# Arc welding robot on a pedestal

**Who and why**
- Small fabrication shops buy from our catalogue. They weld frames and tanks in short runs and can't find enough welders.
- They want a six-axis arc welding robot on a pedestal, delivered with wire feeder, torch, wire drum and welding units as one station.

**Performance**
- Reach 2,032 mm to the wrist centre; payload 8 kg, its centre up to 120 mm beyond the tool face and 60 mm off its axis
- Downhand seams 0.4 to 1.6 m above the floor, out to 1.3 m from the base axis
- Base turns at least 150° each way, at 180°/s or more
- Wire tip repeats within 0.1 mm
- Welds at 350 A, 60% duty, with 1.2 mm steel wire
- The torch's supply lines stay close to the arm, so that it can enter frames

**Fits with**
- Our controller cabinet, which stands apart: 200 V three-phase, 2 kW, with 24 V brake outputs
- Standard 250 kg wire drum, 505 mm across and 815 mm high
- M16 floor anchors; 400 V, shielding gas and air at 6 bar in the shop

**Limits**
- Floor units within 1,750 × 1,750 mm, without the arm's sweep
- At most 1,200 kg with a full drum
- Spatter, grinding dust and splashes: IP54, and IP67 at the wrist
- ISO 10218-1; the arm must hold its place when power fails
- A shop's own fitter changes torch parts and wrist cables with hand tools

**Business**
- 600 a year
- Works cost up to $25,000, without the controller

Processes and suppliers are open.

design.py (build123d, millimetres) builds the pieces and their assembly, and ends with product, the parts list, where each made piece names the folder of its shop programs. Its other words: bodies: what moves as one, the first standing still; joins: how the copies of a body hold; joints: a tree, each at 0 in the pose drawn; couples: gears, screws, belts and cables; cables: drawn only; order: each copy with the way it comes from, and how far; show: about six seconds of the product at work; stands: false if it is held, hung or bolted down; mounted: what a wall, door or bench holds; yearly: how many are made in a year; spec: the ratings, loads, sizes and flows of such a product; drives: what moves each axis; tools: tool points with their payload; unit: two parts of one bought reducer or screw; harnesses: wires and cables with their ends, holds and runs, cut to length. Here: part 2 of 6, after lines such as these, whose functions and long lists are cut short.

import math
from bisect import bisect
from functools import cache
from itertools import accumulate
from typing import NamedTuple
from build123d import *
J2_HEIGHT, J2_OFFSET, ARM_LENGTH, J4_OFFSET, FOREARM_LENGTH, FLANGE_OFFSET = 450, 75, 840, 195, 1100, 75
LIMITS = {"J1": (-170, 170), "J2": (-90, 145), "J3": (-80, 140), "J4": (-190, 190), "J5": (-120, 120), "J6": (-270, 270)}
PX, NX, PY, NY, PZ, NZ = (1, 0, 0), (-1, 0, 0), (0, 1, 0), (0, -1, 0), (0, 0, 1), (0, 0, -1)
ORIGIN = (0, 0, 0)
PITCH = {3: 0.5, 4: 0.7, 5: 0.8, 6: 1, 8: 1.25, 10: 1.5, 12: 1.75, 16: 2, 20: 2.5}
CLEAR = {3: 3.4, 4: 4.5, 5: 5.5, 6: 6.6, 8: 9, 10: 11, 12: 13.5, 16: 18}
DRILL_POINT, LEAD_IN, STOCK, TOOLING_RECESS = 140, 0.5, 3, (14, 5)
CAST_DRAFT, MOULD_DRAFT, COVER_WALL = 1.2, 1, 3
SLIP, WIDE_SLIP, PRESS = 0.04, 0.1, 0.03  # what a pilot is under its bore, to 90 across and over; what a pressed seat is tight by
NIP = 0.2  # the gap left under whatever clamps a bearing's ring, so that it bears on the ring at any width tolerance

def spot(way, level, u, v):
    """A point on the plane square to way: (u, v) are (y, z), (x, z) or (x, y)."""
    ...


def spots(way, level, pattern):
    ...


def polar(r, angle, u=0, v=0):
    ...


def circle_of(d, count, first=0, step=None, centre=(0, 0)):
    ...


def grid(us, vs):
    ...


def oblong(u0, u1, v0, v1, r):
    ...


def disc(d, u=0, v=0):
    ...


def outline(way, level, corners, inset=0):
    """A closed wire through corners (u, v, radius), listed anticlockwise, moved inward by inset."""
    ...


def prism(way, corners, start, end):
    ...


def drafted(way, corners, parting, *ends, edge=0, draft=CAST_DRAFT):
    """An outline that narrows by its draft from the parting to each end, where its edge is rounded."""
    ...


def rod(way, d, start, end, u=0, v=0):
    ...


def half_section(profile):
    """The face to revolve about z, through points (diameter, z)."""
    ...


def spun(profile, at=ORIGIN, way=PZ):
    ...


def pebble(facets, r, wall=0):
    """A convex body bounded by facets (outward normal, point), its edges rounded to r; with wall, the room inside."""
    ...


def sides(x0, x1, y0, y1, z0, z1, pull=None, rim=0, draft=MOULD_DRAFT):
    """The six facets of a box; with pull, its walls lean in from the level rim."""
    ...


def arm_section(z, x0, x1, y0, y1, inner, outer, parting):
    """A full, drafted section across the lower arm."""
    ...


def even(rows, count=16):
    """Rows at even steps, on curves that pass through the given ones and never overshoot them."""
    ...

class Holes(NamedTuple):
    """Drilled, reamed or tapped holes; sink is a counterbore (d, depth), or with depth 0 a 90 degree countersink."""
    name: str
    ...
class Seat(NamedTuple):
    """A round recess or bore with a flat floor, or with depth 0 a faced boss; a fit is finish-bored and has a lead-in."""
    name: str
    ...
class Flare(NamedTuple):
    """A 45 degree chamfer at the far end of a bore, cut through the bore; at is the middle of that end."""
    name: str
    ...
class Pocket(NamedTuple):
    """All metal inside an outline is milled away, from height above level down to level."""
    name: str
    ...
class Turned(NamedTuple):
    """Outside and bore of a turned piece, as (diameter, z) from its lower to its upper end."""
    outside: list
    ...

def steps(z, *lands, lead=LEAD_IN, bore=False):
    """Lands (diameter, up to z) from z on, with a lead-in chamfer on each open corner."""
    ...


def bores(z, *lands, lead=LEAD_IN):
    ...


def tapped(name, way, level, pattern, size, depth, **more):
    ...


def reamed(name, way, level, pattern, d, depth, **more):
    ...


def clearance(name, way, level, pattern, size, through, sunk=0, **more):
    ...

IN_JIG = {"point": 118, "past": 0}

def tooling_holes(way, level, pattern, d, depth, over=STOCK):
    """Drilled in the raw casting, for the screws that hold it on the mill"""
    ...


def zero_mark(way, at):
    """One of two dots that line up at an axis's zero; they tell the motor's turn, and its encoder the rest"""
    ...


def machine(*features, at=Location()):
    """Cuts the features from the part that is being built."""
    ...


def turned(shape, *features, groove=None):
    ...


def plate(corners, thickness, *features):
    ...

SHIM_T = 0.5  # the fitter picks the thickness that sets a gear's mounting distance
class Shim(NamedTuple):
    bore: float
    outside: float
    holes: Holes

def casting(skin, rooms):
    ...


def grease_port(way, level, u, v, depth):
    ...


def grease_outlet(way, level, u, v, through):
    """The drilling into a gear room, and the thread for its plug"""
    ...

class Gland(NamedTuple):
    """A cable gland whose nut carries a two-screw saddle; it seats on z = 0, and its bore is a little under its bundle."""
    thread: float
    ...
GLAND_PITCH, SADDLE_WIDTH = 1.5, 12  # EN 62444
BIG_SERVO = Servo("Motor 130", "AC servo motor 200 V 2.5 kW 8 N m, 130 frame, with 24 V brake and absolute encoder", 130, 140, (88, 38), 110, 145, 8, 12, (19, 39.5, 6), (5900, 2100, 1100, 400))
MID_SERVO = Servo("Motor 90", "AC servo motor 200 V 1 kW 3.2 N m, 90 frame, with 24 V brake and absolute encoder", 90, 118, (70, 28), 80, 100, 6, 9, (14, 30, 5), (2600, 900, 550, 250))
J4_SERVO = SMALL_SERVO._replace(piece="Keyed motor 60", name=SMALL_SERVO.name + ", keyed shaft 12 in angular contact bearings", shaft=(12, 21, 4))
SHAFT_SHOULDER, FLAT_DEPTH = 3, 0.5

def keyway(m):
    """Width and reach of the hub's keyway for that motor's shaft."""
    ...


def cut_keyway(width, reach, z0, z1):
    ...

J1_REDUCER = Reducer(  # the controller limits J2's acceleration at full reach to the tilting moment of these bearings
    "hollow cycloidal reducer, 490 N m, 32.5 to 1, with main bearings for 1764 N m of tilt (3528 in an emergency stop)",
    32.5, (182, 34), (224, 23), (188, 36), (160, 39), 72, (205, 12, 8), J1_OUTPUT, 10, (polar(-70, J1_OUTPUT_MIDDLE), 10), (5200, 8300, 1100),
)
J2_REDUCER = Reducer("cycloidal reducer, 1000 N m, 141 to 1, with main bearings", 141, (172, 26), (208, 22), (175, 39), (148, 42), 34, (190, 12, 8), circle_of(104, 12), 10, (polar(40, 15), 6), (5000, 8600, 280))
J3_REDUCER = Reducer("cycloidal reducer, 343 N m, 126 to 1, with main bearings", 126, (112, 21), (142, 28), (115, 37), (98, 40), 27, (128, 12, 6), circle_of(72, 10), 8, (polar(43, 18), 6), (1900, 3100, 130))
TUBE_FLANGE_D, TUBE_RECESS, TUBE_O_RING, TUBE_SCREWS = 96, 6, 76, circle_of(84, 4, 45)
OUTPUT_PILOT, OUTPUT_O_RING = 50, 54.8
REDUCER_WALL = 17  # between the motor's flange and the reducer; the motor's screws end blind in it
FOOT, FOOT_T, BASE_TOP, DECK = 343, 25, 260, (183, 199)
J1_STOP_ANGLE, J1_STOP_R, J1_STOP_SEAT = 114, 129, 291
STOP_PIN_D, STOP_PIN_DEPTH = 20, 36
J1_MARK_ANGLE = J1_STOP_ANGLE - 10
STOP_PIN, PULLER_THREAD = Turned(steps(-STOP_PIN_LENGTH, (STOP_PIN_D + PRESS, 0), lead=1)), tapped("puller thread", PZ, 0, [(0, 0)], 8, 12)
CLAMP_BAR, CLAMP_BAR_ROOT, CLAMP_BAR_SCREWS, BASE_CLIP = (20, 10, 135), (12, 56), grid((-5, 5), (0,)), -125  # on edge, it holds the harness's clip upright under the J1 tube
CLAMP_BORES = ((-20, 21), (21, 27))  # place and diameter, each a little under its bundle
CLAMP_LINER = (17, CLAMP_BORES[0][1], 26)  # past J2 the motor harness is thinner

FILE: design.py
CLAMP_ENDS, CLAMP_HALF, CLAMP_WIDTH, CLAMP_SCREWS = (-35, 39), 17, CLAMP_LINER[2], (-7, 7)
CLAMP_HOLES = clearance("screws", PY, CLAMP_HALF, grid((0,), [CLAMP_WIDTH / 2 + v for v in CLAMP_SCREWS]), 5, CLAMP_HALF)
CLAMP_OUTLINE = [
    (CLAMP_ENDS[0], 0, 0),
    *[corner for u, d in CLAMP_BORES for corner in ((u - d / 2, 0, 0), (u - d / 2, d / 2, d / 2), (u + d / 2, d / 2, d / 2), (u + d / 2, 0, 0))],
    (CLAMP_ENDS[1], 0, 0), (CLAMP_ENDS[1], CLAMP_HALF, 12), (CLAMP_ENDS[0], CLAMP_HALF, 12),
]


def make_clamp_half():
    return plate(CLAMP_OUTLINE, CLAMP_WIDTH, CLAMP_HOLES)


# P-clips: bore, and how far its middle lies beside the screw and above the seat
CLIPS, CLIP_WALL, CLIP_WIDTH = {"J2 clip": (10, 14, 7), "Harness clip": (19, 20, 11.5)}, 1.5, 15
CLIP_HOLE = clearance("screw", PZ, CLIP_WALL, [(0, 0)], 5, CLIP_WALL)


def make_clip(name):
    """Its screw stands on z, and the cables run along y."""
    (bore, reach, height), half = CLIPS[name], CLIP_WIDTH / 2
    with BuildPart() as clip:
        add(prism(PZ, oblong(-6, reach, -half, half, 1), 0, CLIP_WALL))
        add(rod(PY, bore + 2 * CLIP_WALL, -half, half, reach, height))
        add(rod(PY, bore, -half, half, reach, height), mode=Mode.SUBTRACT)
        machine(CLIP_HOLE)
    return clip.part


CLAMP_BAR_TAPS = [tapped("panel screws", PZ, 0, CLAMP_BAR_SCREWS, 4, 12), tapped("clip screws", PY, CLAMP_BAR[1] / 2, [(0, BASE_CLIP)], 5, CLAMP_BAR[1] + 2)]


def make_clamp_bar():
    w, h, length = CLAMP_BAR
    with BuildPart() as bar:
        with BuildSketch():
            Rectangle(w, h)
        extrude(amount=-length)
        machine(*CLAMP_BAR_TAPS)
    return bar.part


# ---------------------------------------------------------------- turret and J2
J2 = (J2_OFFSET, J2_HEIGHT)
TURRET_FACE, TURRET_TOP, TURRET_D, TURRET_BORE = BASE_TOP + J1_REDUCER.carrier[1], 332, 194, 64
J2_MOTOR_FACE, TURRET_LEDGE = -38, TURRET_TOP + 2.5  # the wall is faced down to the ledge
J2_CASE_FACE = J2_MOTOR_FACE - REDUCER_WALL - J2_REDUCER.spigot[1] - 1
TURRET_WALL = [(-50, TURRET_TOP, 0), (217, TURRET_TOP, 0), (213, 465, 60), (160, 558, 60), (-25, 558, 42)]
TURRET_EAR, EAR_TOP = [(-134, -52, 10), (-86, -52, 10), (-76, 20, 30), (-38, 76, 16), (-66, 94, 16), (-112, 40, 40)], 354
EYE, TURRET_CLAMP, TURRET_CLAMP_ANGLE = (-61, 70), (-110, -30), 100
J2_STOP_R, J2_STOP_ANGLE, J2_STOP_GAP = 125, 110, 16  # the buffers stand so many degrees past the travel of the arm's pin
J2_BUFFERS = [polar(J2_STOP_R, J2_STOP_ANGLE - limit - math.copysign(J2_STOP_GAP, limit), *J2) for limit in LIMITS["J2"]]
J1_STOP_LUG = [(85, -18, 2), (J1_STOP_R - 1, -3, 3), (J1_STOP_R - 1, 3, 3), (85, 18, 2)]  # it meets the buffer a degree past each end of J1's travel
HOOD_SCREWS, J2_CLIP = [(205, 365), (205, 440), (-1, 543)], (-24, 492)


@cache
def turret_skin():
    middle, half = (J2_MOTOR_FACE + J2_CASE_FACE) / 2, (J2_MOTOR_FACE - J2_CASE_FACE) / 2 + 7
    wall = prism(PY, TURRET_WALL, middle - half, middle + half) & drafted(PZ, oblong(-100, 300, middle - half, middle + half, 0), TURRET_TOP, 570)
    return [
        spun([(0, TURRET_FACE - STOCK), (TURRET_D - 1.6, TURRET_FACE - STOCK), (TURRET_D, TURRET_TOP), (0, TURRET_TOP)]),
        wall,
        drafted(PZ, TURRET_EAR, TURRET_TOP, EAR_TOP + 2, edge=4),
        drafted(PZ, [(-107, -30, 12), (-60, -50, 12), (-40, 70, 12), (-66, 86, 12), (-106, 34, 40)], TURRET_TOP, 318, edge=4),
        Rot(0, 0, J1_STOP_ANGLE) * drafted(PZ, J1_STOP_LUG, TURRET_TOP, TURRET_FACE - STOCK),
    ]


@cache
def turret_rooms():
    floor = J2_CASE_FACE + J2_REDUCER.spigot[1] - 2
    return [spun([(0, J2_CASE_FACE - 9), (167, J2_CASE_FACE - 9), (165, floor), (54, floor), (54, J2_MOTOR_FACE + 9), (0, J2_MOTOR_FACE + 9)], spot(PY, 0, *J2), PY)]


TURRET_HOLES = clearance("J1 screws", PZ, TURRET_TOP, J1_REDUCER.output, 10, TURRET_TOP - TURRET_FACE, sunk=11, over=62)
TURRET_DOWEL_HOLE = reamed("J1 dowel", NZ, TURRET_FACE, [J1_REDUCER.dowel[0]], J1_REDUCER.dowel[1], J1_REDUCER.dowel_hole.depth)
J2_BUFFER_HOLES = reamed("stop pins", NY, J2_CASE_FACE, J2_BUFFERS, STOP_PIN_D, STOP_PIN_DEPTH)
J2_OUTLET = grease_outlet(PY, J2_MOTOR_FACE, *polar(80, 210, *J2), REDUCER_WALL + 1)
TURRET_MARK = zero_mark((*polar(-1, J1_MARK_ANGLE), 0), (*polar(0.5 - TURRET_D / 2, J1_MARK_ANGLE), TURRET_FACE + 4))._replace(**IN_JIG)
TURRET_TOOLING = [tooling_holes(PY, J2_MOTOR_FACE, [p for p in J2_REDUCER.pattern(*J2) if p[0] > 0], d, depth, 8) for d, depth in ((8 - PITCH[8], J2_MOTOR_FACE - J2_CASE_FACE + 8), TOOLING_RECESS)]
TURRET_CUTS = [
    Seat("J1 face", NZ, (0, 0, TURRET_FACE), 270, 0, over=STOCK),
    Seat("J1 pilot", NZ, (0, 0, TURRET_FACE), TUBE_FLANGE_D, 3.5, fit=True),
    Seat("cable way", NZ, (0, 0, TURRET_FACE + 3.5), TURRET_BORE, TURRET_TOP - TURRET_FACE - 3),
    Flare("cable way's mouth", NZ, (0, 0, TURRET_TOP + 0.5), TURRET_BORE, 5),
    TURRET_DOWEL_HOLE,
    Pocket("reducer face", NY, J2_CASE_FACE, oblong(-85, 250, TURRET_LEDGE, 590, 21), 8),
    Seat("reducer bore", NY, spot(PY, J2_CASE_FACE, *J2), J2_REDUCER.spigot[0], J2_REDUCER.spigot[1] + 1, hollow=50, fit=True),
    tapped("reducer screws", NY, J2_CASE_FACE, J2_REDUCER.pattern(*J2), 8, 18),
    J2_BUFFER_HOLES,
    zero_mark(NY, (J2_OFFSET + 109, J2_CASE_FACE, J2_HEIGHT)),
    Pocket("motor face", PY, J2_MOTOR_FACE, oblong(-95, 260, EAR_TOP + 10, 590, 21), 8),
    Pocket("hood seat", PY, J2_MOTOR_FACE, oblong(84, 240, TURRET_LEDGE, 385, 10.5), 8),
    Seat("motor pilot", PY, spot(PY, J2_MOTOR_FACE, *J2), BIG_SERVO.pilot, 3, hollow=50, fit=True),
    tapped("motor screws", PY, J2_MOTOR_FACE, BIG_SERVO.pattern(*J2), 8, 10),
    tapped("hood and clip screws", PY, J2_MOTOR_FACE, [*HOOD_SCREWS, J2_CLIP], 5, 9),
    Pocket("ear", PZ, EAR_TOP, [(-160, -75, 11), (-72, -75, 11), (-62, 20, 11), (-15, 85, 11), (-75, 120, 11), (-140, 50, 11)], STOCK),
    TURRET_HOLES,
    tapped("lifting eye", PZ, EAR_TOP, [EYE], 10, 20),
    tapped("clamp screws", PZ, EAR_TOP, [polar(v, TURRET_CLAMP_ANGLE, *TURRET_CLAMP) for v in CLAMP_SCREWS], 5, 13),
]


def make_turret():
    with BuildPart() as turret:
        add(casting(turret_skin(), turret_rooms()))
        machine(*TURRET_CUTS, *J2_OUTLET, TURRET_MARK)
        machine(*TURRET_TOOLING)
    return turret.part


EAR_T = 4.5


def ear(u, v, toward, rim, top=None):
    """A moulded screw ear that stands on the rim and reaches into the wall at that angle."""
    corners = [(*polar(math.hypot(a, b), toward + math.degrees(math.atan2(b, a)), u, v), r) for a, b, r in ((-6.5, -6.5, 6), (12, -6.5, 1), (12, 6.5, 1), (-6.5, 6.5, 6))]
    return drafted(PY, corners, rim, top or rim + EAR_T, draft=MOULD_DRAFT)


HOOD_FACE = 150
HOOD = [
    *sides(-60, 197, -90, HOOD_FACE, 335, 559, PY, J2_MOTOR_FACE),
    ((1, 0.03, 0.8), (197, J2_MOTOR_FACE, 505)), ((0, 1, 1), (0, HOOD_FACE, 512)), ((0.55, 1, 0), (120, HOOD_FACE, 0)),
]
HOOD_HOLES = clearance("screws", PY, J2_MOTOR_FACE + EAR_T, HOOD_SCREWS, 5, EAR_T)


def hood_body(wall=0):
    """It is open to the rear."""
    return pebble(HOOD, 24, wall).split(Plane((12, HOOD_FACE, 0), z_dir=(1, -0.03, 0))).split(Plane((12, HOOD_FACE, 409), z_dir=(0.85, -0.03, 1)))


@cache
def j2_hood_skin():
    peak = Solid.make_loft([outline(PY, J2_MOTOR_FACE, oblong(-14, 12, 553.6, 558.9, 0)), outline(PY, 60, oblong(8, 12, 555, 557.1, 0))], ruled=True)
    rear_ear = drafted(PY, oblong(-9, 8, 535, 557, 2), J2_MOTOR_FACE, J2_MOTOR_FACE + EAR_T, draft=MOULD_DRAFT)
    return hood_body() + [peak, rear_ear, *[ear(u, v, 180, J2_MOTOR_FACE) for u, v in HOOD_SCREWS[:2]]]


def make_j2_hood():
    with BuildPart() as hood:
        add(j2_hood_skin())
        add(hood_body(COVER_WALL), mode=Mode.SUBTRACT)
        split(bisect_by=Plane((0, J2_MOTOR_FACE, 0), z_dir=PY))
        machine(HOOD_HOLES)
    return hood.part


# ---------------------------------------------------------------- lower arm: z runs from J2 to J3
ARM_PARTING, ARM_WALL, ARM_OUTER = -180, 6.5, -208
J2_ARM_FACE = J2_CASE_FACE - J2_REDUCER.carrier[1]
J3_MOTOR_FACE = -49
J3_CASE_FACE = J3_MOTOR_FACE - REDUCER_WALL - J3_REDUCER.spigot[1] - 1
J3_ARM_FACE = J3_CASE_FACE - J3_REDUCER.carrier[1]
# z, back, front, outer face, inner face, and how square the inner and the outer half are
ARM_ROWS = [
    (-20, -88, 84, -203, -131, 5, 3.5), (50, -99, 68, -205, -129, 5, 3.5), (150, -97, 27, -206, -129, 6, 3.2), (300, -104, 8, -206, -135, 6, 3),
    (450, -107, 5, -206, -142, 6, 3), (600, -103, 15, -206, -148, 6, 3), (720, -90, 36, -206, -150, 6, 3.2), (790, -74, 50, -205, -148, 5, 3.5), (850, -58, 56, -203, -146, 5, 3.5),
]
ARM_HOLLOW, HUB_FLOOR = (133, 755), -146
ARM_CAP = (52, 7)
ARM_CORE_HOLES = [(PY, -149.5, -22, 718), (NY, -206, -41, 205), (NY, -206, -49, 520)]
ARM_CLAMPS = [(-104, 225), (-104, 640)]
J2_STOP, J2_MARK = polar(J2_STOP_R, J2_STOP_ANGLE), (-70, 96)
ARM_RIB, ARM_PIP, ARM_DIMPLES = [(-76, 606, 7), (-60, 602, 7), (-45, 682, 7), (-61, 686, 7)], (-80, 204), [(-80, -134.5, 268), (-72, -131.5, 229)]
J3_STOP_R, J3_STOP_ANGLE, J3_STOP_GAP, J3_LUG_D = 100, -21, 19.5, 34  # the lugs stand so many degrees past the travel of the elbow's pin
J3_LUG_ANGLES = [J3_STOP_ANGLE + limit + math.copysign(J3_STOP_GAP, limit) for limit in LIMITS["J3"]]
J3_EAR = oblong(30, J3_STOP_R + J3_LUG_D / 2, -J3_LUG_D / 2, J3_LUG_D / 2, J3_LUG_D / 2 - 1)


@cache
def lower_arm_skin():
    return [
        Solid.make_loft([arm_section(*row, ARM_PARTING) for row in even(ARM_ROWS)]),
        drafted(PY, disc(204), ARM_PARTING, ARM_OUTER - 2, J2_ARM_FACE + 2, edge=12, draft=3),
        drafted(PY, disc(140, 0, ARM_LENGTH), ARM_PARTING, ARM_OUTER - 2, J3_ARM_FACE + 2, edge=9, draft=4),
        *[drafted(PY, oblong(x - 3, x + 25, z - 17, z + 17, 5), ARM_PARTING, ARM_PARTING - 14, ARM_PARTING + 16, edge=3) for x, z in ARM_CLAMPS],
        *[drafted(PY, disc(d, *p), -160, J2_ARM_FACE + 1.5, draft=3) for d, p in ((39, J2_STOP), (20, J2_MARK))],
        drafted(PY, ARM_RIB, -154, -142, edge=3, draft=3),
        drafted(PY, disc(15, *ARM_PIP), -137, -126.5, edge=2, draft=3),
        drafted(PY, disc(J3_LUG_D - 2, *polar(J3_STOP_R, J3_LUG_ANGLES[0], 0, ARM_LENGTH)), ARM_PARTING + 22, J3_ARM_FACE - 1, edge=2, draft=2),
        Pos(0, 0, ARM_LENGTH) * Rot(0, -J3_LUG_ANGLES[1], 0) * drafted(PY, J3_EAR, ARM_PARTING, ARM_PARTING - 6, J3_ARM_FACE - 1, edge=2, draft=2),
    ]


@cache
def lower_arm_recesses():
    return [drafted(PY, disc(d, 0, z), ARM_OUTER - 4, HUB_FLOOR - 2, edge=3, draft=3) for d, z in ((142, 0), (104, ARM_LENGTH))]


@cache
def lower_arm_rooms():
    rows = [(z, x0 + ARM_WALL, x1 - ARM_WALL, y0 + ARM_WALL, y1 - ARM_WALL, *n) for z, x0, x1, y0, y1, *n in even(ARM_ROWS, 175) if ARM_HOLLOW[0] <= z <= ARM_HOLLOW[1]]
    room = Solid.make_loft([arm_section(*row, ARM_PARTING) for row in even(rows, 12)])
    return [room, *[rod(PY, ARM_CAP[0] - 6, ARM_PARTING, level + 8 * way[1], x, z) for way, level, x, z in ARM_CORE_HOLES]]


J2_ARM_HOLES = clearance("J2 screws", NY, HUB_FLOOR, J2_REDUCER.output, 10, J2_ARM_FACE - HUB_FLOOR)
J3_ARM_HOLES = clearance("J3 screws", NY, HUB_FLOOR, [(u, v + ARM_LENGTH) for u, v in J3_REDUCER.output], 8, J3_ARM_FACE - HUB_FLOOR)
ARM_GREASE = [grease_port(NY, HUB_FLOOR, 0, z, 20) for z in (0, ARM_LENGTH)]
ARM_TOOLING = tooling_holes(PY, J3_ARM_FACE, [(x, z) for x, _, z in J2_ARM_HOLES.points[::6] + J3_ARM_HOLES.points[::5]], *TOOLING_RECESS, 7)
ARM_CLAMP_TAPS = [tapped("clamp screws", NX, x, [(ARM_PARTING, z + v) for v in CLAMP_SCREWS], 5, 13) for x, z in ARM_CLAMPS]
J2_STOP_HOLE = reamed("stop pin", PY, J2_ARM_FACE, [J2_STOP], STOP_PIN_D, STOP_PIN_DEPTH, **IN_JIG)
ARM_JIG_HOLES = [
    J2_STOP_HOLE,
    tapped("mark screw", PY, J2_ARM_FACE, [J2_MARK], 8, 15, point=118),
    Holes("dimples", PY, ARM_DIMPLES, 5, 2, over=1, point=118),
    *[reamed("dowel", PY, face, [(r.dowel[0][0], r.dowel[0][1] + z)], r.dowel[1], r.dowel_hole.depth, **IN_JIG) for r, face, z in ((J2_REDUCER, J2_ARM_FACE, 0), (J3_REDUCER, J3_ARM_FACE, ARM_LENGTH))],
    zero_mark(PX, (99.5, J2_ARM_FACE - 12, 0)),
    zero_mark(NX, (-67, J3_ARM_FACE - 9, ARM_LENGTH)),
]

LOWER_ARM_CUTS = [
    Pocket("J2 face", PY, J2_ARM_FACE, oblong(-100, 100, -100, 142, 32), STOCK),
    Seat("J3 face", PY, (0, J3_ARM_FACE, ARM_LENGTH), 150, 0, over=STOCK),
    Seat("J2 pilot", PY, (0, J2_ARM_FACE, 0), OUTPUT_PILOT, 5, fit=True),
    Seat("J3 pilot", PY, (0, J3_ARM_FACE, ARM_LENGTH), OUTPUT_PILOT, 5, fit=True),
    *[Seat("cap bore", way, (x, level, z), ARM_CAP[0], 10, over=3, hollow=40) for way, level, x, z in ARM_CORE_HOLES],
    Seat("J2 screw face", NY, (0, HUB_FLOOR, 0), 126, 0, over=STOCK),
    Seat("J3 screw face", NY, (0, HUB_FLOOR, ARM_LENGTH), 90, 0, over=STOCK),
    *[Pocket("clamp pad", NY, ARM_PARTING + 18, oblong(x - 24, x, z - 30, z + 30, 11), 34) for x, z in ARM_CLAMPS],
]


def make_lower_arm():
    with BuildPart() as arm:
        add(casting(lower_arm_skin(), lower_arm_recesses() + lower_arm_rooms()))
        machine(*LOWER_ARM_CUTS, J2_ARM_HOLES, J3_ARM_HOLES, *ARM_GREASE, *ARM_CLAMP_TAPS, *ARM_JIG_HOLES)
        machine(ARM_TOOLING)
    return arm.part


def make_end_cap():
    d, width = ARM_CAP
    with BuildPart() as cap:
        revolve(Turned(steps(-width, (d + 2 * PRESS, 0))).section(), Axis.Z)
        add(rod(PZ, d - 5, -width, -2), mode=Mode.SUBTRACT)
    return cap.part


# ---------------------------------------------------------------- elbow, J3 and J4
ELBOW_FACE, ELBOW_TOP, BARREL_ENDS, BARREL_D, CREST = 35, 81, (165, 296), 162, 301
ELBOW_BOX = [(-70, -58, 46), (100, -58, 40), (266, 40, 16), (266, ELBOW_TOP, 10), (-70, ELBOW_TOP, 46)]
ELBOW_NECK = [(168, 50, 10), (262, 44, 10), (288, 130, 30), (288, 215, 10), (168, 215, 10)]
ELBOW_CAP_BED = [(168, 39, 10), (284, 39, 10), (300, 55, 10), (300, 160, 10), (168, 160, 10)]  # under the whole rim of the J4 motor's cap
ELBOW_CREST = [(161, 200, 10), (301, 200, 10), (301, 263, 8), (220, CREST + STOCK, 10), (161, CREST + STOCK, 6)]
J3_WELL = [(-48, -48, 20), (78, -48, 10), (152, 71, 4), (-48, 71, 40)]
J3_CABLE_ROOM = [(70, -47, 3), (98, -47, 20), (252, 46, 12), (262, 108, 8), (180, 108, 8), (178, 71, 8), (84, 71, 8), (84, -22, 8)]
# The J3 pin stands in aluminium: a thick, deep shank in a boss, and a thin neck that folds at 19 kN, with 100 MPa in the socket. A set screw in its groove keeps it
J3_STOP, J3_STOP_BOSS, J3_STOP_SEAT, J3_STOP_SHANK, J3_STOP_DEPTH, J3_STOP_NECK = polar(J3_STOP_R, J3_STOP_ANGLE), 56, -110, 25, 54, (16, 34)
J3_STOP_PIN_LENGTH, J3_BUFFER, SET_SCREW = J3_STOP_DEPTH + J3_STOP_NECK[1], (J3_STOP_NECK[0] - 0.5, 32, 32), (6, 12)
J3_STOP_PIN = Turned([*steps(-J3_STOP_PIN_LENGTH, (J3_STOP_SHANK + PRESS, -J3_STOP_NECK[1]), lead=1), (J3_STOP_NECK[0] + 3, -J3_STOP_NECK[1]), (J3_STOP_NECK[0], 1.5 - J3_STOP_NECK[1]), (J3_STOP_NECK[0], -1), (J3_STOP_NECK[0] - 2, 0)])
J3_STOP_GROOVE = (J3_STOP_SHANK - 2.5, *(side * 3.5 - J3_STOP_NECK[1] - J3_STOP_DEPTH / 2 for side in (1, -1)))
J4_FRONT_BEARING, J4_REAR_BEARING, J4_FRONT_SEAL, J4_REAR_SEAL, J4_ROOM = (110, 126, 8), (90, 106, 8), (115, 130, 7), (90, 100, 5), 140
J4_RATIO, J4_TILT, J4_HYPOID_OFFSET, J4_MOTOR_X, J4_MOTOR_SEAT, J4_RING_FACE = 60, -60, 42, 253.5, 78, 262
J4_BEARING_FACE, J4_SHOULDER = BARREL_ENDS[1] - 2, 121
J4_RING_BACK = J4_BEARING_FACE - J4_FRONT_BEARING[2]
J4_DRIVE = Pos(0, 0, J4_OFFSET) * Rot(J4_TILT, 0, 0)  # its y runs out along the J4 motor
J4_RETAINER_SCREWS, J4_COVER_SCREWS = circle_of(139.5, 8, 22.5), circle_of(151, 8, 22.5)
J3_COVER_SCREWS, J4_CAP_SCREWS, J4_CAP_TOP_SCREW, J4_CAP_TOP_SEAT = [(-61, 10), (112, -24), (150, 36)], [(204, 35), (230, 35)], (205, 266), 54
ELBOW_INLET, J4_CABLE_WAY, WRIST_CABLE_WAY = (205, 48), (205, 78), (98, -17)
INLET_GLAND, INLET_SEAT, WRIST_GROMMET = Gland(32, 10, 36, 42, 16.5), J3_CASE_FACE + 3, (11, 22, 9)  # the grommet's bore, hole and wall
FEEDER_PLATE_SCREWS, CREST_SCREWS = grid((5, 50), (-62, 0)), grid((180, 205), (-25, 25))


def barrel_skin(gap=0):
    rear, front = BARREL_ENDS
    return spun([(0, rear - STOCK - 2), (BARREL_D + 2 * gap, rear - STOCK), (BARREL_D + 2 * gap, 262), (152 + 2 * gap, front + STOCK), (0, front + STOCK + 2)], (0, 0, J4_OFFSET), PX)


@cache
def elbow_housing_skin():
    boss = drafted(PY, oblong(J4_MOTOR_X - 36, J4_MOTOR_X + 36, 110, 250, 8), 0, 110)
    for point, normal in (((0, J4_MOTOR_SEAT + STOCK, 0), PY), ((0, 0, J4_HYPOID_OFFSET + 33), PZ)):
        boss = boss.split(Plane(J4_DRIVE * Plane(point, z_dir=normal).location), Keep.BOTTOM)
    return [
        drafted(PY, ELBOW_BOX, 0, J3_CASE_FACE + 2, ELBOW_FACE + STOCK, edge=4),
        drafted(PY, disc(150), 0, J3_CASE_FACE - STOCK, 6, edge=3),
        drafted(PY, disc(J3_STOP_BOSS, *J3_STOP), 0, J3_STOP_SEAT - STOCK, 5, edge=2),
        drafted(PY, ELBOW_NECK, 0, -72, ELBOW_FACE - 1, edge=7),
        drafted(PY, ELBOW_CAP_BED, 0, -5, ELBOW_FACE + STOCK, edge=2),
        barrel_skin(),
        drafted(PY, ELBOW_CREST, 0, -J4_CAP_TOP_SEAT - 1, J4_CAP_TOP_SEAT + 1, edge=4),
        drafted(PY, oblong(-12, 66, 70, ELBOW_TOP + 6, 4), 0, -76, 14, edge=2),
        boss,
    ]


@cache
def elbow_housing_rooms():
    rear, front = BARREL_ENDS
    return [
        prism(PY, J3_WELL, J3_MOTOR_FACE + STOCK, ELBOW_FACE + STOCK + 1),
        prism(PY, J3_CABLE_ROOM, -63, ELBOW_FACE - 8) - rod(PY, J3_STOP_BOSS - 4, J3_CASE_FACE, J3_MOTOR_FACE + STOCK, *J3_STOP),
        spun([(0, J3_CASE_FACE - STOCK - 1), (107, J3_CASE_FACE - STOCK - 1), (105, J3_MOTOR_FACE - REDUCER_WALL - STOCK), (40, J3_MOTOR_FACE - REDUCER_WALL - STOCK), (40, -40), (0, -40)], ORIGIN, PY),
        spun([(0, rear - 8), (134, rear - 8), (134, 178), (138, 184), (138, 256), (137, 279), (115, 279), (115, front + 8), (0, front + 8)], (0, 0, J4_OFFSET), PX),
    ]


J4_GREASE = grease_port(NY, -BARREL_D / 2 + 1, 215, J4_OFFSET, 15)
ELBOW_TOOLING = tooling_holes(NY, J3_CASE_FACE, [J3_REDUCER.pattern()[k] for k in (0, 2, 3, 11)], 6 - PITCH[6], J3_MOTOR_FACE - J3_CASE_FACE + 4)
J3_STOP_HOLE, J3_OUTLET = reamed("stop pin", NY, J3_STOP_SEAT, [J3_STOP], J3_STOP_SHANK, J3_STOP_DEPTH), grease_outlet(NZ, -73.5, 0, J3_MOTOR_FACE - REDUCER_WALL + 2, 32)
J3_STOP_TAP = tapped("set screw", NZ, J3_STOP[1] - J3_STOP_BOSS / 2 + 2, [(J3_STOP[0], J3_STOP_SEAT + J3_STOP_DEPTH / 2)], SET_SCREW[0], 16.5, over=1, **IN_JIG)
INLET_TAP = tapped("harness gland", NY, INLET_SEAT, [ELBOW_INLET], INLET_GLAND.thread, INLET_GLAND.length + 3, fine=GLAND_PITCH, point=180)
SERVICE_TAPS = Holes("service threads", NX, spots(PY, -6, circle_of(149, 3, 158, 22)), 8, 9, "tap", over=3, **IN_JIG)
ELBOW_JIG_HOLES = [tapped("motor screws", PY, J3_MOTOR_FACE, MID_SERVO.pattern(), 6, 10.5, point=118), *J3_OUTLET, J3_STOP_TAP, SERVICE_TAPS, zero_mark(NX, (-73, J3_CASE_FACE + 5, 0))]
ELBOW_CAP_FACE = Pocket("cap face", PY, ELBOW_FACE, [(150, 85, 11), (320, 85, 11), (320, 129.5, 11), (150, 122.5, 11)], 12)
ELBOW_HOUSING_CUTS = [
    Seat("reducer face", NY, (0, J3_CASE_FACE, 0), 147, 0, over=STOCK, hollow=100),
    Seat("stop seat", NY, spot(PY, J3_STOP_SEAT, *J3_STOP), J3_STOP_BOSS, 0, over=STOCK),
    Seat("reducer bore", NY, (0, J3_CASE_FACE, 0), J3_REDUCER.spigot[0], J3_REDUCER.spigot[1] + 1, hollow=36, fit=True),
    Seat("gland seat", NY, INLET_TAP.points[0], 46, 0, over=1),
    Seat("harness inlet", NY, INLET_TAP.points[0], 26, 24),
    INLET_TAP,
    Seat("plug seat", NY, J4_GREASE.points[0], 16, 0, over=2),
    tapped("reducer screws", NY, J3_CASE_FACE, J3_REDUCER.pattern(), 6, 15),
    J4_GREASE,
    J3_STOP_HOLE,
    Pocket("cover face", PY, ELBOW_FACE, oblong(-100, 325, -90, 92, 21), STOCK),
    ELBOW_CAP_FACE,
    Pocket("motor seat", PY, J3_MOTOR_FACE, oblong(-47, 47, -47, 47, 21), STOCK),
    Seat("motor pilot", PY, (0, J3_MOTOR_FACE, 0), MID_SERVO.pilot, 3, hollow=36, fit=True),
    Seat("J4 cable way", PY, spot(PY, ELBOW_FACE, *J4_CABLE_WAY), 26, 9, fit=True),
    Seat("cap seat", PY, spot(PY, J4_CAP_TOP_SEAT, *J4_CAP_TOP_SCREW), 14, 0, over=8),
    tapped("cover screws", PY, ELBOW_FACE, J3_COVER_SCREWS + J4_CAP_SCREWS, 4, 11),
    tapped("cap screw", PY, J4_CAP_TOP_SEAT, [J4_CAP_TOP_SCREW], 4, 11),
    Seat("retainer face", PX, (BARREL_ENDS[1], 0, J4_OFFSET), 180, 0, over=STOCK + 2, hollow=105),
    Seat("front bearing bore", PX, (BARREL_ENDS[1], 0, J4_OFFSET), J4_FRONT_BEARING[1], BARREL_ENDS[1] - J4_RING_BACK, hollow=110, fit=True),
    Seat("bearing shoulder", PX, (J4_RING_BACK, 0, J4_OFFSET), J4_SHOULDER, 8, hollow=110),
    tapped("retainer screws", PX, BARREL_ENDS[1], [(u, v + J4_OFFSET) for u, v in J4_RETAINER_SCREWS], 4, 10),
    Pocket("rear face", NX, BARREL_ENDS[0], oblong(-105, 105, 105, 330, 21), STOCK + 2),
    Seat("rear cover bore", NX, (BARREL_ENDS[0], 0, J4_OFFSET), J4_ROOM, 19, hollow=128, fit=True),
    tapped("rear cover screws", NX, BARREL_ENDS[0], [(u, v + J4_OFFSET) for u, v in J4_COVER_SCREWS], 4, 10),
    Pocket("feeder pad", PZ, ELBOW_TOP + 3, oblong(-35, 90, -100, 40, 21), STOCK),
    Pocket("crest", PZ, CREST, oblong(135, 255, -80, 80, 21), STOCK),
    Seat("grommet seat", PZ, (*WRIST_CABLE_WAY, ELBOW_TOP), 30, 1),
    Seat("wrist cable way", PZ, (*WRIST_CABLE_WAY, ELBOW_TOP), WRIST_GROMMET[1], 11),
    tapped("valve plate screws", PZ, CREST, CREST_SCREWS, 6, 13),
    tapped("feeder plate screws", PZ, ELBOW_TOP + 3, FEEDER_PLATE_SCREWS, 8, 16),
]
J4_MOTOR = (J4_MOTOR_X, J4_HYPOID_OFFSET)
J4_MOTOR_CUTS = [
    Pocket("J4 motor seat", PY, J4_MOTOR_SEAT, oblong(J4_MOTOR_X - 45, J4_MOTOR_X + 45, J4_HYPOID_OFFSET - 33, J4_HYPOID_OFFSET + 45, 7), 5),
    Seat("J4 motor pilot", PY, spot(PY, J4_MOTOR_SEAT, *J4_MOTOR), J4_SERVO.pilot, 3, fit=True),
    Seat("J4 pinion way", PY, spot(PY, J4_MOTOR_SEAT - 3, *J4_MOTOR), 22, 34),
    tapped("J4 motor screws", PY, J4_MOTOR_SEAT, J4_SERVO.pattern(*J4_MOTOR), 4, 7.1),
]


def make_elbow_housing():
    with BuildPart() as elbow:
        add(casting(elbow_housing_skin(), elbow_housing_rooms()))
        machine(*ELBOW_HOUSING_CUTS, *ELBOW_JIG_HOLES)
        machine(*J4_MOTOR_CUTS, at=J4_DRIVE)
        machine(ELBOW_TOOLING)
    return elbow.part


def make_j3_stop_pin():
    return turned(J3_STOP_PIN, PULLER_THREAD, groove=J3_STOP_GROOVE)


# Both covers press their rims into a sponge strip on the casting; a foot under each ear sets the squeeze
SEAL_STRIP, SEAL_GAP, EAR_FOOT = (5, 4), 2.8, 10.5
EAR_HEIGHT = SEAL_GAP + EAR_T


def ear_feet(pattern, seat):
    return [drafted(PY, disc(EAR_FOOT, *p), seat + EAR_HEIGHT - 1, seat, draft=3) for p in pattern]


def seal_strip(facets, r, bed):
    """It follows a cover's rim over the casting, whose outside is bed(0)."""
    spare = (SEAL_STRIP[0] - COVER_WALL) / 2
    with BuildPart() as strip:
        add(pebble(facets, r, -spare))
        add(pebble(facets, r, COVER_WALL + spare), mode=Mode.SUBTRACT)
        add(bed(SEAL_STRIP[1]), mode=Mode.INTERSECT)
        add(bed(0), mode=Mode.SUBTRACT)
    return strip.part


def cover_bed(gap):
    return prism(PY, oblong(-100, 320, -100, 300, 0), -20, ELBOW_FACE + gap)


J3_COVER_FACE, J3_COVER_EDGE = 103, 9
J3_COVER = [
    *sides(-52, 162, 0, J3_COVER_FACE, -53, 78, PY, ELBOW_FACE),
    ((0.845, 0.03, -0.535), (82, ELBOW_FACE, -53)), ((-1, 0.03, -1), (-52, ELBOW_FACE, -39)), ((-1, 0.03, 1), (-52, ELBOW_FACE, 50)), ((0, 0.7, -1), (0, J3_COVER_FACE, -36)),
]
J3_COVER_HOLES = clearance("screws", PY, ELBOW_FACE + EAR_HEIGHT, J3_COVER_SCREWS, 4, EAR_HEIGHT)
J3_COVER_PANEL, J3_COVER_PANEL_FLOOR = [(14, -18, 6), (84, -18, 6), (128, 50, 4), (14, 50, 6)], J3_COVER_FACE - 0.5


@cache
def j3_cover_skin():
    panel = drafted(PY, J3_COVER_PANEL, J3_COVER_FACE + 0.1, J3_COVER_PANEL_FLOOR, draft=45)
    return pebble(J3_COVER, J3_COVER_EDGE) + [ear(u, v, angle, ELBOW_FACE, ELBOW_FACE + EAR_HEIGHT) for (u, v), angle in zip(J3_COVER_SCREWS, (0, 148, 148))] - panel


def make_j3_cover():
    with BuildPart() as cover:
        add(j3_cover_skin())
        add([pebble(J3_COVER, J3_COVER_EDGE, COVER_WALL), cover_bed(SEAL_GAP)], mode=Mode.SUBTRACT)
        add(ear_feet(J3_COVER_SCREWS, ELBOW_FACE))
        machine(J3_COVER_HOLES)
    return cover.part


def make_j3_cover_seal():
    return seal_strip(J3_COVER, J3_COVER_EDGE, cover_bed)


J4_CAP_FACE, J4_CAP_FRONT, J4_CAP_EDGE = 156, BARREL_ENDS[1] - 1, 8
J4_CAP = [
    *sides(176, J4_CAP_FRONT, 0, J4_CAP_FACE, 44, 280, PY, ELBOW_FACE),
    ((0, 0.35, 1), (0, 75, 250)), ((0, 0.5, -0.866), (0, J4_CAP_FACE, 82)), ((-1, 0.55, 0), (177, 84, 0)), ((1, 0.75, 0.22), (292, J4_CAP_FACE, 100)), ((1, 0.03, -1), (J4_CAP_FRONT, ELBOW_FACE, 59)),
]
J4_CAP_SEATS = [(J4_CAP_SCREWS, ELBOW_FACE), ([J4_CAP_TOP_SCREW], J4_CAP_TOP_SEAT)]
J4_CAP_HOLES = [clearance("screws", PY, seat + EAR_HEIGHT, pattern, 4, EAR_HEIGHT) for pattern, seat in J4_CAP_SEATS]
J4_CAP_CORNER = 0.8  # a chamfer on the rim where it enters the barrel's step evens the strip's squeeze
J4_CAP_DIMPLE, J4_CAP_DIMPLE_R = (176.3, 122, 118), 20  # a ball, sunk 1 into the rear facet
BLUE_PLATE, BLUE_PLATE_T, GLUE_LINE = [(222, 116, 3), (283, 96, 3), (258, 214, 3), (222, 214, 3)], 1.5, 0.1


@cache
def j4_motor_cap_skin():
    ears = [ear(u, v, angle, ELBOW_FACE, seat + EAR_HEIGHT) for (pattern, seat), angle in zip(J4_CAP_SEATS, (90, -90)) for u, v in pattern]
    return pebble(J4_CAP, J4_CAP_EDGE) + ears - Solid.make_sphere(J4_CAP_DIMPLE_R, Plane(J4_CAP_DIMPLE))


def cap_bed(gap, corner=0):
    """The milled face with the step that it leaves in the barrel, the barrel and the side of the crest."""
    step = Solid.extrude(Face(outline(PY, ELBOW_FACE, ELBOW_CAP_FACE.corners, gap)), Vector(PY) * ELBOW_CAP_FACE.height)
    if corner:
        step = step.chamfer(gap + corner, None, step.edges().group_by(Axis.Y)[0])
    return cover_bed(gap) + [barrel_skin(gap) - step, prism(PY, oblong(150, 320, J4_OFFSET, 300, 0), 0, J4_CAP_TOP_SEAT + 1 + gap)]


def make_j4_motor_cap():
    with BuildPart() as cap:
        add(j4_motor_cap_skin())
        add(pebble(J4_CAP, J4_CAP_EDGE, COVER_WALL), mode=Mode.SUBTRACT)
        add(cap_bed(SEAL_GAP, J4_CAP_CORNER), mode=Mode.SUBTRACT)
        add([foot for seat in J4_CAP_SEATS for foot in ear_feet(*seat)])
        machine(*J4_CAP_HOLES)
    return cap.part


def make_j4_cap_seal():
    return seal_strip(J4_CAP, J4_CAP_EDGE, cap_bed)


def make_cap_plate():
    return plate(BLUE_PLATE, BLUE_PLATE_T)


# Turned pieces of J4: z is the elbow's x.
FOREARM_FACE, SPINDLE_END, SPINDLE_BORE, SPINDLE_CIRCLE, J4_RING_WEB = 310, 156.5, 82, 102, 270
# Three screws hold the ring gear while its backlash is set; twelve more take the forearm, and one dowel clocks all three
SPINDLE_SCREWS, J4_RING_SCREWS, SPINDLE_DOWEL = circle_of(SPINDLE_CIRCLE, 12), circle_of(SPINDLE_CIRCLE, 3, 105), circle_of(SPINDLE_CIRCLE, 1, 165)
J4_RING_BORE, J4_RING_HUB, J4_COVER_NOSE = 91.5, 114, BARREL_ENDS[0] + 7
J4_SPINDLE = Turned(
    steps(
        SPINDLE_END, (J4_REAR_BEARING[0] + PRESS, J4_COVER_NOSE), (J4_RING_BORE - WIDE_SLIP, J4_RING_BACK + NIP),
        (J4_FRONT_BEARING[0], J4_BEARING_FACE), (J4_FRONT_SEAL[0], FOREARM_FACE), (90 - SLIP, FOREARM_FACE + 4), lead=0.6,
    ),
    bores(SPINDLE_END, (SPINDLE_BORE, FOREARM_FACE + 4), lead=1),
)
SPINDLE_COLLAR = FOREARM_FACE - J4_RING_BACK
J4_SHIM = Shim(J4_RING_BORE + 0.3, J4_RING_HUB, clearance("screws", PZ, SHIM_T, SPINDLE_SCREWS + J4_RING_SCREWS + SPINDLE_DOWEL, 5, SHIM_T))
J4_SPINDLE_DOWEL = reamed("dowel", PZ, FOREARM_FACE, SPINDLE_DOWEL, 5, SPINDLE_COLLAR + 1)
J4_SPINDLE_CUTS = [
    clearance("screws", PZ, FOREARM_FACE, SPINDLE_SCREWS, 5, SPINDLE_COLLAR),
    tapped("ring screws", PZ, FOREARM_FACE, J4_RING_SCREWS, 5, SPINDLE_COLLAR + 2, sink=(6, 11)),
    J4_SPINDLE_DOWEL,
]
J4_RING_HOLES, J4_RING_OWN_HOLES = (clearance("screws", NZ, J4_RING_WEB, pattern, 5, J4_RING_BACK - J4_RING_WEB) for pattern in (SPINDLE_SCREWS, J4_RING_SCREWS))
J4_RETAINER_FACE = BARREL_ENDS[1] + 11
J4_RETAINER = Turned(
    steps(J4_BEARING_FACE, (J4_FRONT_BEARING[1] - WIDE_SLIP, BARREL_ENDS[1] + NIP), (149.5, J4_RETAINER_FACE), lead=0.3),
    bores(J4_BEARING_FACE, (J4_SHOULDER, J4_RETAINER_FACE - J4_FRONT_SEAL[2]), (J4_FRONT_SEAL[1], J4_RETAINER_FACE), lead=0.3),
)
J4_RETAINER_HOLES, J4_RETAINER_MARK = clearance("screws", PZ, J4_RETAINER_FACE, J4_RETAINER_SCREWS, 4, 11, sunk=3), zero_mark(PZ, (0, 69, J4_RETAINER_FACE))
GUIDE_TUBE_D, GUIDE_TUBE_WALL, GUIDE_TUBE_ENDS, J4_COVER_BACK = 53, 1.5, (149, 828), 149
# The keeper ring traps the split bush against the rear cover and squeezes it by 1 onto the wrist's cables
WRIST_CABLE_HOLE, WRIST_CABLE_HOLE_D, CABLE_BUSH = polar(35, -120), 12.5, (11, 16, 11)
KEEPER_D, KEEPER_T, KEEPER_SCREWS = 92, 13, circle_of(72, 3, -80, 140)
J4_OUTLET = grease_outlet(NZ, J4_COVER_BACK, *polar(62, -70), J4_COVER_NOSE - J4_COVER_BACK + 1)
J4_REAR_COVER = [(-81, -81, 80), (81, -81, 80), (81, 45, 70), (52, CREST - J4_OFFSET, 14), (-52, CREST - J4_OFFSET, 14), (-81, 45, 70)]
J4_REAR_COVER_HOLES = clearance("screws", NZ, J4_COVER_BACK, J4_COVER_SCREWS, 4, BARREL_ENDS[0] - J4_COVER_BACK, sunk=4)
J4_REAR_COVER_CUTS = [
    Seat("bearing bore", PZ, (0, 0, J4_COVER_NOSE), J4_REAR_BEARING[1], J4_REAR_BEARING[2] + 0.5, fit=True),  # this bearing floats
    Seat("seal bore", PZ, (0, 0, J4_COVER_NOSE - 8.5), J4_REAR_SEAL[1], 5.5, fit=True),
    Seat("spindle room", PZ, (0, 0, J4_COVER_NOSE - 14), 93, 2.5),
    Seat("guide tube bore", PZ, (0, 0, J4_COVER_NOSE - 16.5), GUIDE_TUBE_D + 0.1, 7, fit=True),
    Seat("wrist cables", PZ, (*WRIST_CABLE_HOLE, J4_COVER_NOSE - 16.5), WRIST_CABLE_HOLE_D, 7, fit=True),
    tapped("keeper screws", NZ, J4_COVER_BACK, KEEPER_SCREWS, 4, 8),
    J4_REAR_COVER_HOLES,
]
KEEPER_BACK, GUIDE_BORE = J4_COVER_BACK - KEEPER_T, GUIDE_TUBE_D - 2 * GUIDE_TUBE_WALL
KEEPER = Turned(steps(KEEPER_BACK, (KEEPER_D, J4_COVER_BACK), lead=1), [(GUIDE_BORE + 3, KEEPER_BACK), (GUIDE_BORE, KEEPER_BACK + 3), *bores(KEEPER_BACK, (GUIDE_BORE, J4_COVER_BACK), lead=0.3)[2:]])
KEEPER_HOLES = clearance("screws", NZ, KEEPER_BACK, KEEPER_SCREWS, 4, KEEPER_T, sunk=3)
KEEPER_CUTS = [Seat("bush pocket", PZ, (*WRIST_CABLE_HOLE, J4_COVER_BACK), CABLE_BUSH[1], CABLE_BUSH[2] - 1), Seat("wrist cables", NZ, (*WRIST_CABLE_HOLE, KEEPER_BACK), WRIST_CABLE_HOLE_D, 4, fit=True), KEEPER_HOLES]


def make_bush_keeper():
    return turned(KEEPER, *KEEPER_CUTS)


def make_j4_spindle():
    return turned(J4_SPINDLE, *J4_SPINDLE_CUTS)


def make_j4_retainer():
    return turned(J4_RETAINER, J4_RETAINER_HOLES, J4_RETAINER_MARK)


def make_j4_rear_cover():
    with BuildPart() as cover:
        add(prism(PZ, J4_REAR_COVER, J4_COVER_BACK, BARREL_ENDS[0]))
        add(rod(PZ, J4_ROOM - WIDE_SLIP, BARREL_ENDS[0], J4_COVER_NOSE))
        machine(*J4_REAR_COVER_CUTS, *J4_OUTLET)
    return cover.part


GUIDE_TUBE_LENGTH = GUIDE_TUBE_ENDS[1] - GUIDE_TUBE_ENDS[0]
GUIDE_TUBE_MOUTH = [(GUIDE_BORE, GUIDE_TUBE_LENGTH - 2), (GUIDE_BORE + 1.2, GUIDE_TUBE_LENGTH)]  # it leads the guide bush's O-ring in


def make_guide_tube():
    return turned(Turned([(GUIDE_TUBE_D, 0), (GUIDE_TUBE_D, GUIDE_TUBE_LENGTH)], [(GUIDE_BORE, 0), *GUIDE_TUBE_MOUTH]))


def make_j4_ring_gear():
    """A hypoid ring, drawn to its pitch face"""
    back = J4_RING_BACK - SHIM_T
    with BuildPart() as ring:
        revolve(half_section([(J4_RING_BORE, J4_RING_WEB), (112, J4_RING_WEB), (113, J4_RING_FACE), (133, J4_RING_FACE), (133, 276), (J4_RING_HUB, 277), (J4_RING_HUB, back), (J4_RING_BORE, back)]), Axis.Z)
        machine(J4_RING_HOLES, J4_RING_OWN_HOLES, reamed("dowel", PZ, back, SPINDLE_DOWEL, J4_SPINDLE_DOWEL.d, 9))
    return ring.part


J4_PINION_END, J4_PINION_HUB = 43, 19  # from its motor's flange
# A shim between the shaft's shoulder and the pinion sets the pinion's mounting distance; it is notched to pass the key
J4_KEY_WIDTH, J4_KEY_REACH = keyway(J4_SERVO)
J4_PINION_SHIM_OPENINGS = [oblong(4, J4_KEY_REACH, -J4_KEY_WIDTH / 2 - 0.2, J4_KEY_WIDTH / 2 + 0.2, 0), disc(J4_SERVO.shaft[0] + 0.2)]


def make_j4_pinion_shim():
    return plate(disc(J4_PINION_HUB), SHIM_T, *[Pocket("opening", PZ, 0, corners, SHIM_T) for corners in J4_PINION_SHIM_OPENINGS])


def make_j4_pinion():
    """Keyed and screwed on the motor's shaft, and drawn to its pitch cone"""
    (d, length, screw), back = J4_SERVO.shaft, SHAFT_SHOULDER + SHIM_T
    with BuildPart() as pinion:
        outside = [(J4_PINION_HUB, back), (J4_PINION_HUB, 21), (16.6, 24), (15, J4_PINION_END)]
        revolve(Turned(outside, bores(back, (d, length + 1), (CLEAR[screw], J4_PINION_END), lead=0.3)).section(), Axis.Z)
        cut_keyway(J4_KEY_WIDTH, J4_KEY_REACH, back, length)
    return pinion.part


# ---------------------------------------------------------------- forearm, with the J5 and J6 motors
FOREARM_D, FOREARM_WALL, FOREARM_SEAM, FOREARM_END, BOX_HALF, BOX_RIM, BOX_INNER = 120, 6, 690, 974, 62.5, -97, -29
BOX_OPENING, MOUTH_WALL = (700, 958, 50), (835, 847)
TIE_PLATE, TIE_PLATE_T, TIE_PLATE_SEAT, TIE_PLATE_SCREWS = oblong(648, 734, -39, -30, 3), 4, -17, grid((717, 728), (-34.5,))  # it holds the wrist's cables
J5_SHAFT, J6_SHAFT, J5_MOTOR_X, J6_MOTOR_X, BRACKET_HEIGHT = (-74, -18), (-77, 18), 924, 806, 31
BRACKET_T, BRACKET_FOOT, BRACKET_SCREWS, BRACKET_DOWELS = 6, 23, grid((-17, 17), (15,)), grid((-24, 24), (15,))
BRACKET_SEATS = [(x, y + BRACKET_HEIGHT, z) for x, (y, z) in ((J5_MOTOR_X, J5_SHAFT), (J6_MOTOR_X, J6_SHAFT))]
WRIST_SCREWS, WRIST_DOWELS = grid((-58, -88), (-37, 37)), grid((-69,), (-39, 39))
FOREARM_COVER_SCREWS = grid((712, 829, 946), (-56.5, 56.5))
GASKET, GASKET_OPENING, GASKET_T, GASKET_REBATE = oblong(696, 962, -54, 54, 11), oblong(*BOX_OPENING[:2], -BOX_OPENING[2], BOX_OPENING[2], 7), 1.5, 1
GUIDE_BUSH_SCREWS = circle_of(62, 2, -65, 130)


@cache
def forearm_skin():
    box = pebble([
        *sides(600, 990, -140, 10, -BOX_HALF, BOX_HALF),
        *[facet for s in (-0.025, 0.025) for facet in (((-1, -0.35, s), (684, BOX_RIM, 0)), ((1, 0, s), (FOREARM_END + 4, 0, 0)))],
    ], 12)
    tube = spun([(0, FOREARM_FACE - STOCK - 1.5), (FOREARM_D, FOREARM_FACE - STOCK), (FOREARM_D, FOREARM_SEAM), (FOREARM_D + 4, FOREARM_SEAM + 3), (FOREARM_D + 4, 900), (0, 900)], ORIGIN, PX)
    mouth = drafted(PZ, [(888, BOX_INNER, 16), (1020, BOX_INNER, 0), (1020, 90, 0), (846, 90, 0)], 0, -70, 70, draft=-1.5)
    above_rim = drafted(PZ, oblong(600, 1020, -160, BOX_RIM - 4, 0), 0, -70, 70, draft=-1.5)
    pip = drafted(PZ, oblong(667, 683, FOREARM_D / 2 - 5, FOREARM_D / 2 + 3, 3), 0, -7, 7, edge=2, draft=3)
    return [box + tube + pip - mouth - above_rim]

@cache
def forearm_rooms():
    x0, x1, half = BOX_OPENING
    bore = FOREARM_D - 2 * FOREARM_WALL
    room = spun([(0, 300), (78, 300), (78, 328), (bore, 342), (bore, MOUTH_WALL[0] - 4), (bore - 8, MOUTH_WALL[0]), (0, MOUTH_WALL[0])], ORIGIN, PX)
    room += prism(PY, oblong(x0, x1 - STOCK, -half, half, 7), BOX_RIM - 6, BOX_INNER - 7)
    room += prism(PZ, [(x0 - 18, -48, 4), (x0 + 8, -76, 0), (x0 + 8, -28, 0), (x0 - 18, -28, 0)], -45, 45)  # eases the cables' way into the box
    ledges = [
        prism(PY, oblong(J5_MOTOR_X - 2, 970, -56, 56, 0), J5_SHAFT[0] + BRACKET_HEIGHT - STOCK, BOX_INNER),
        prism(PY, oblong(J6_MOTOR_X - 2, 840, -12, 58, 4), J6_SHAFT[0] + BRACKET_HEIGHT - STOCK, BOX_INNER - 5),
        prism(PY, oblong(710, 735, -57, -29, 3), TIE_PLATE_SEAT - 2, TIE_PLATE_SEAT + 13),
    ]
    mouth = rod(PX, bore + 4, MOUTH_WALL[1], 905).split(Plane((0, BOX_INNER - 1.7, 0), z_dir=PY), Keep.TOP)
    return [room - ledges, mouth, rod(PX, GUIDE_BORE - 4, MOUTH_WALL[0] - 1, MOUTH_WALL[1] + 1)]


FOREARM_WRIST_HOLES = clearance("wrist screws", PX, FOREARM_END, WRIST_SCREWS, 5, FOREARM_END - BOX_OPENING[1])
FOREARM_CUTS = [
    Pocket("cover face", NY, BOX_RIM, oblong(650, 1005, -85, 85, 21), 5),
    Pocket("gasket rebate", NY, BOX_RIM + GASKET_REBATE, GASKET, GASKET_REBATE),
    Pocket("J5 bracket seat", NY, J5_SHAFT[0] + BRACKET_HEIGHT, oblong(J5_MOTOR_X - 12, BOX_OPENING[1], -49.5, 49.5, 6.5), 54),
    Pocket("J6 bracket seat", NY, J6_SHAFT[0] + BRACKET_HEIGHT, oblong(J6_MOTOR_X - 12, 850, -22, 49.5, 6.5), STOCK + 1),
    *[tapped("bracket screws", NY, y, [(x + v, z + u) for u, v in BRACKET_SCREWS], 4, 8.5) for x, y, z in BRACKET_SEATS],
    Pocket("tie plate seat", NY, TIE_PLATE_SEAT, oblong(701, 744, -46, -22, 8.5), 20),
    tapped("tie plate screws", NY, TIE_PLATE_SEAT, TIE_PLATE_SCREWS, 3, 8),
    tapped("cover screws", NY, BOX_RIM, FOREARM_COVER_SCREWS, 3, 7),
    Seat("spindle face", NX, (FOREARM_FACE, 0, 0), 135, 0, over=STOCK + 2, hollow=70),
    Seat("spindle pilot", NX, (FOREARM_FACE, 0, 0), 90, 4.5, hollow=70, fit=True),
    Seat("cable way", NX, (FOREARM_FACE + 4.5, 0, 0), SPINDLE_BORE + 2, 18, hollow=70),
    tapped("spindle screws", NX, FOREARM_FACE, SPINDLE_SCREWS, 5, 12),
    reamed("spindle dowel", NX, FOREARM_FACE, SPINDLE_DOWEL, J4_SPINDLE_DOWEL.d, 9),
    Pocket("wrist face", PX, FOREARM_END, oblong(-125, -5, -85, 85, 21), 5),
    Holes("pinion shafts", PX, spots(PX, FOREARM_END, [J5_SHAFT, J6_SHAFT]), 22, 20),
    Seat("guide bush bore", PX, (MOUTH_WALL[1] + 1, 0, 0), GUIDE_BORE, MOUTH_WALL[1] - MOUTH_WALL[0] + 2, hollow=GUIDE_BORE - 4),
    FOREARM_WRIST_HOLES,
    reamed("wrist dowels", PX, FOREARM_END, WRIST_DOWELS, 4, 7),
]
FOREARM_JIG_HOLES = [
    *[reamed("bracket dowels", NY, y, [(x + v, z + u) for u, v in BRACKET_DOWELS], 4, 7, **IN_JIG) for x, y, z in BRACKET_SEATS],
    tapped("guide bush screws", PX, MOUTH_WALL[1], GUIDE_BUSH_SCREWS, 4, MOUTH_WALL[1] - MOUTH_WALL[0] + 2),
    zero_mark(PZ, (FOREARM_FACE + 4, 0, FOREARM_D / 2)),
]


def make_forearm():
    with BuildPart() as forearm:
        add(casting(forearm_skin(), forearm_rooms()))
        machine(*FOREARM_CUTS, *FOREARM_JIG_HOLES)
    return forearm.part


# It is screwed to the forearm's wall on sealant. Its nose turns in the end of the guide tube, where a greased O-ring keeps water out of the motor box
GUIDE_NOSE, GUIDE_BUSH_FLANGE, GUIDE_BUSH_BORE, GUIDE_CORD, GUIDE_GROOVE = GUIDE_BORE - 0.5, 7, 44.5, 1.5, (47.5, 818, 820)
GUIDE_BUSH_FACE = MOUTH_WALL[1] + GUIDE_BUSH_FLANGE
GUIDE_BUSH = Turned(
    [(48, 812), (GUIDE_NOSE, 814), (GUIDE_NOSE, 830), *steps(832, (GUIDE_BORE - WIDE_SLIP, MOUTH_WALL[1]), (72, GUIDE_BUSH_FACE))[1:]],
    [(46, 812), (GUIDE_BUSH_BORE, 813), (GUIDE_BUSH_BORE, GUIDE_BUSH_FACE - 3), (49, GUIDE_BUSH_FACE)],
)
GUIDE_BUSH_HOLES = clearance("screws", PZ, GUIDE_BUSH_FACE, GUIDE_BUSH_SCREWS, 4, GUIDE_BUSH_FLANGE)
GUIDE_BUSH_CUTS = [GUIDE_BUSH_HOLES, Pocket("flat", PZ, MOUTH_WALL[1] - 0.5, oblong(-46, BOX_INNER + 1.5, -40, 40, 8.5), GUIDE_BUSH_FLANGE + 0.5)]


def make_guide_bush():
    return turned(GUIDE_BUSH, *GUIDE_BUSH_CUTS, groove=GUIDE_GROOVE)


def make_cover_gasket():
    return plate(GASKET, GASKET_T, Pocket("opening", PZ, 0, GASKET_OPENING, GASKET_T))


TIE_PLATE_HOLES = clearance("screws", PZ, TIE_PLATE_T, TIE_PLATE_SCREWS, 3, TIE_PLATE_T)


def make_tie_plate():
    return plate(TIE_PLATE, TIE_PLATE_T, TIE_PLATE_HOLES)


FOREARM_COVER_WALL, FOREARM_COVER_FACE = 2.4, -112
FOREARM_COVER = sides(697, 960, FOREARM_COVER_FACE, -70, -52, 52, NY, BOX_RIM, 6)
FOREARM_COVER_HOLES = clearance("screws", NY, BOX_RIM - FOREARM_COVER_WALL, FOREARM_COVER_SCREWS, 3, FOREARM_COVER_WALL)


@cache
def forearm_cover_skin():
    return pebble(FOREARM_COVER, 8) + drafted(PY, oblong(688, 970, -BOX_HALF, BOX_HALF, 12), BOX_RIM, BOX_RIM - FOREARM_COVER_WALL, draft=3)


def make_forearm_cover():
    with BuildPart() as cover:
        add(forearm_cover_skin())
        add(pebble(FOREARM_COVER, 8, FOREARM_COVER_WALL), mode=Mode.SUBTRACT)
        split(bisect_by=Plane((0, BOX_RIM, 0), z_dir=NY))
        machine(FOREARM_COVER_HOLES)
    return cover.part


# The bracket's frame is its motor's; its foot lies toward -y.
BRACKET_BLOCK = oblong(-30, 30, -BRACKET_HEIGHT, 30, 0)[:2] + oblong(-30, 30, -BRACKET_HEIGHT, 30, 5)[2:]
BRACKET_HOLES = clearance("foot screws", PY, 5 - BRACKET_HEIGHT, BRACKET_SCREWS, 4, 5)
BRACKET_DOWEL_HOLES = reamed("dowels", NY, -BRACKET_HEIGHT, BRACKET_DOWELS, 4, 6)
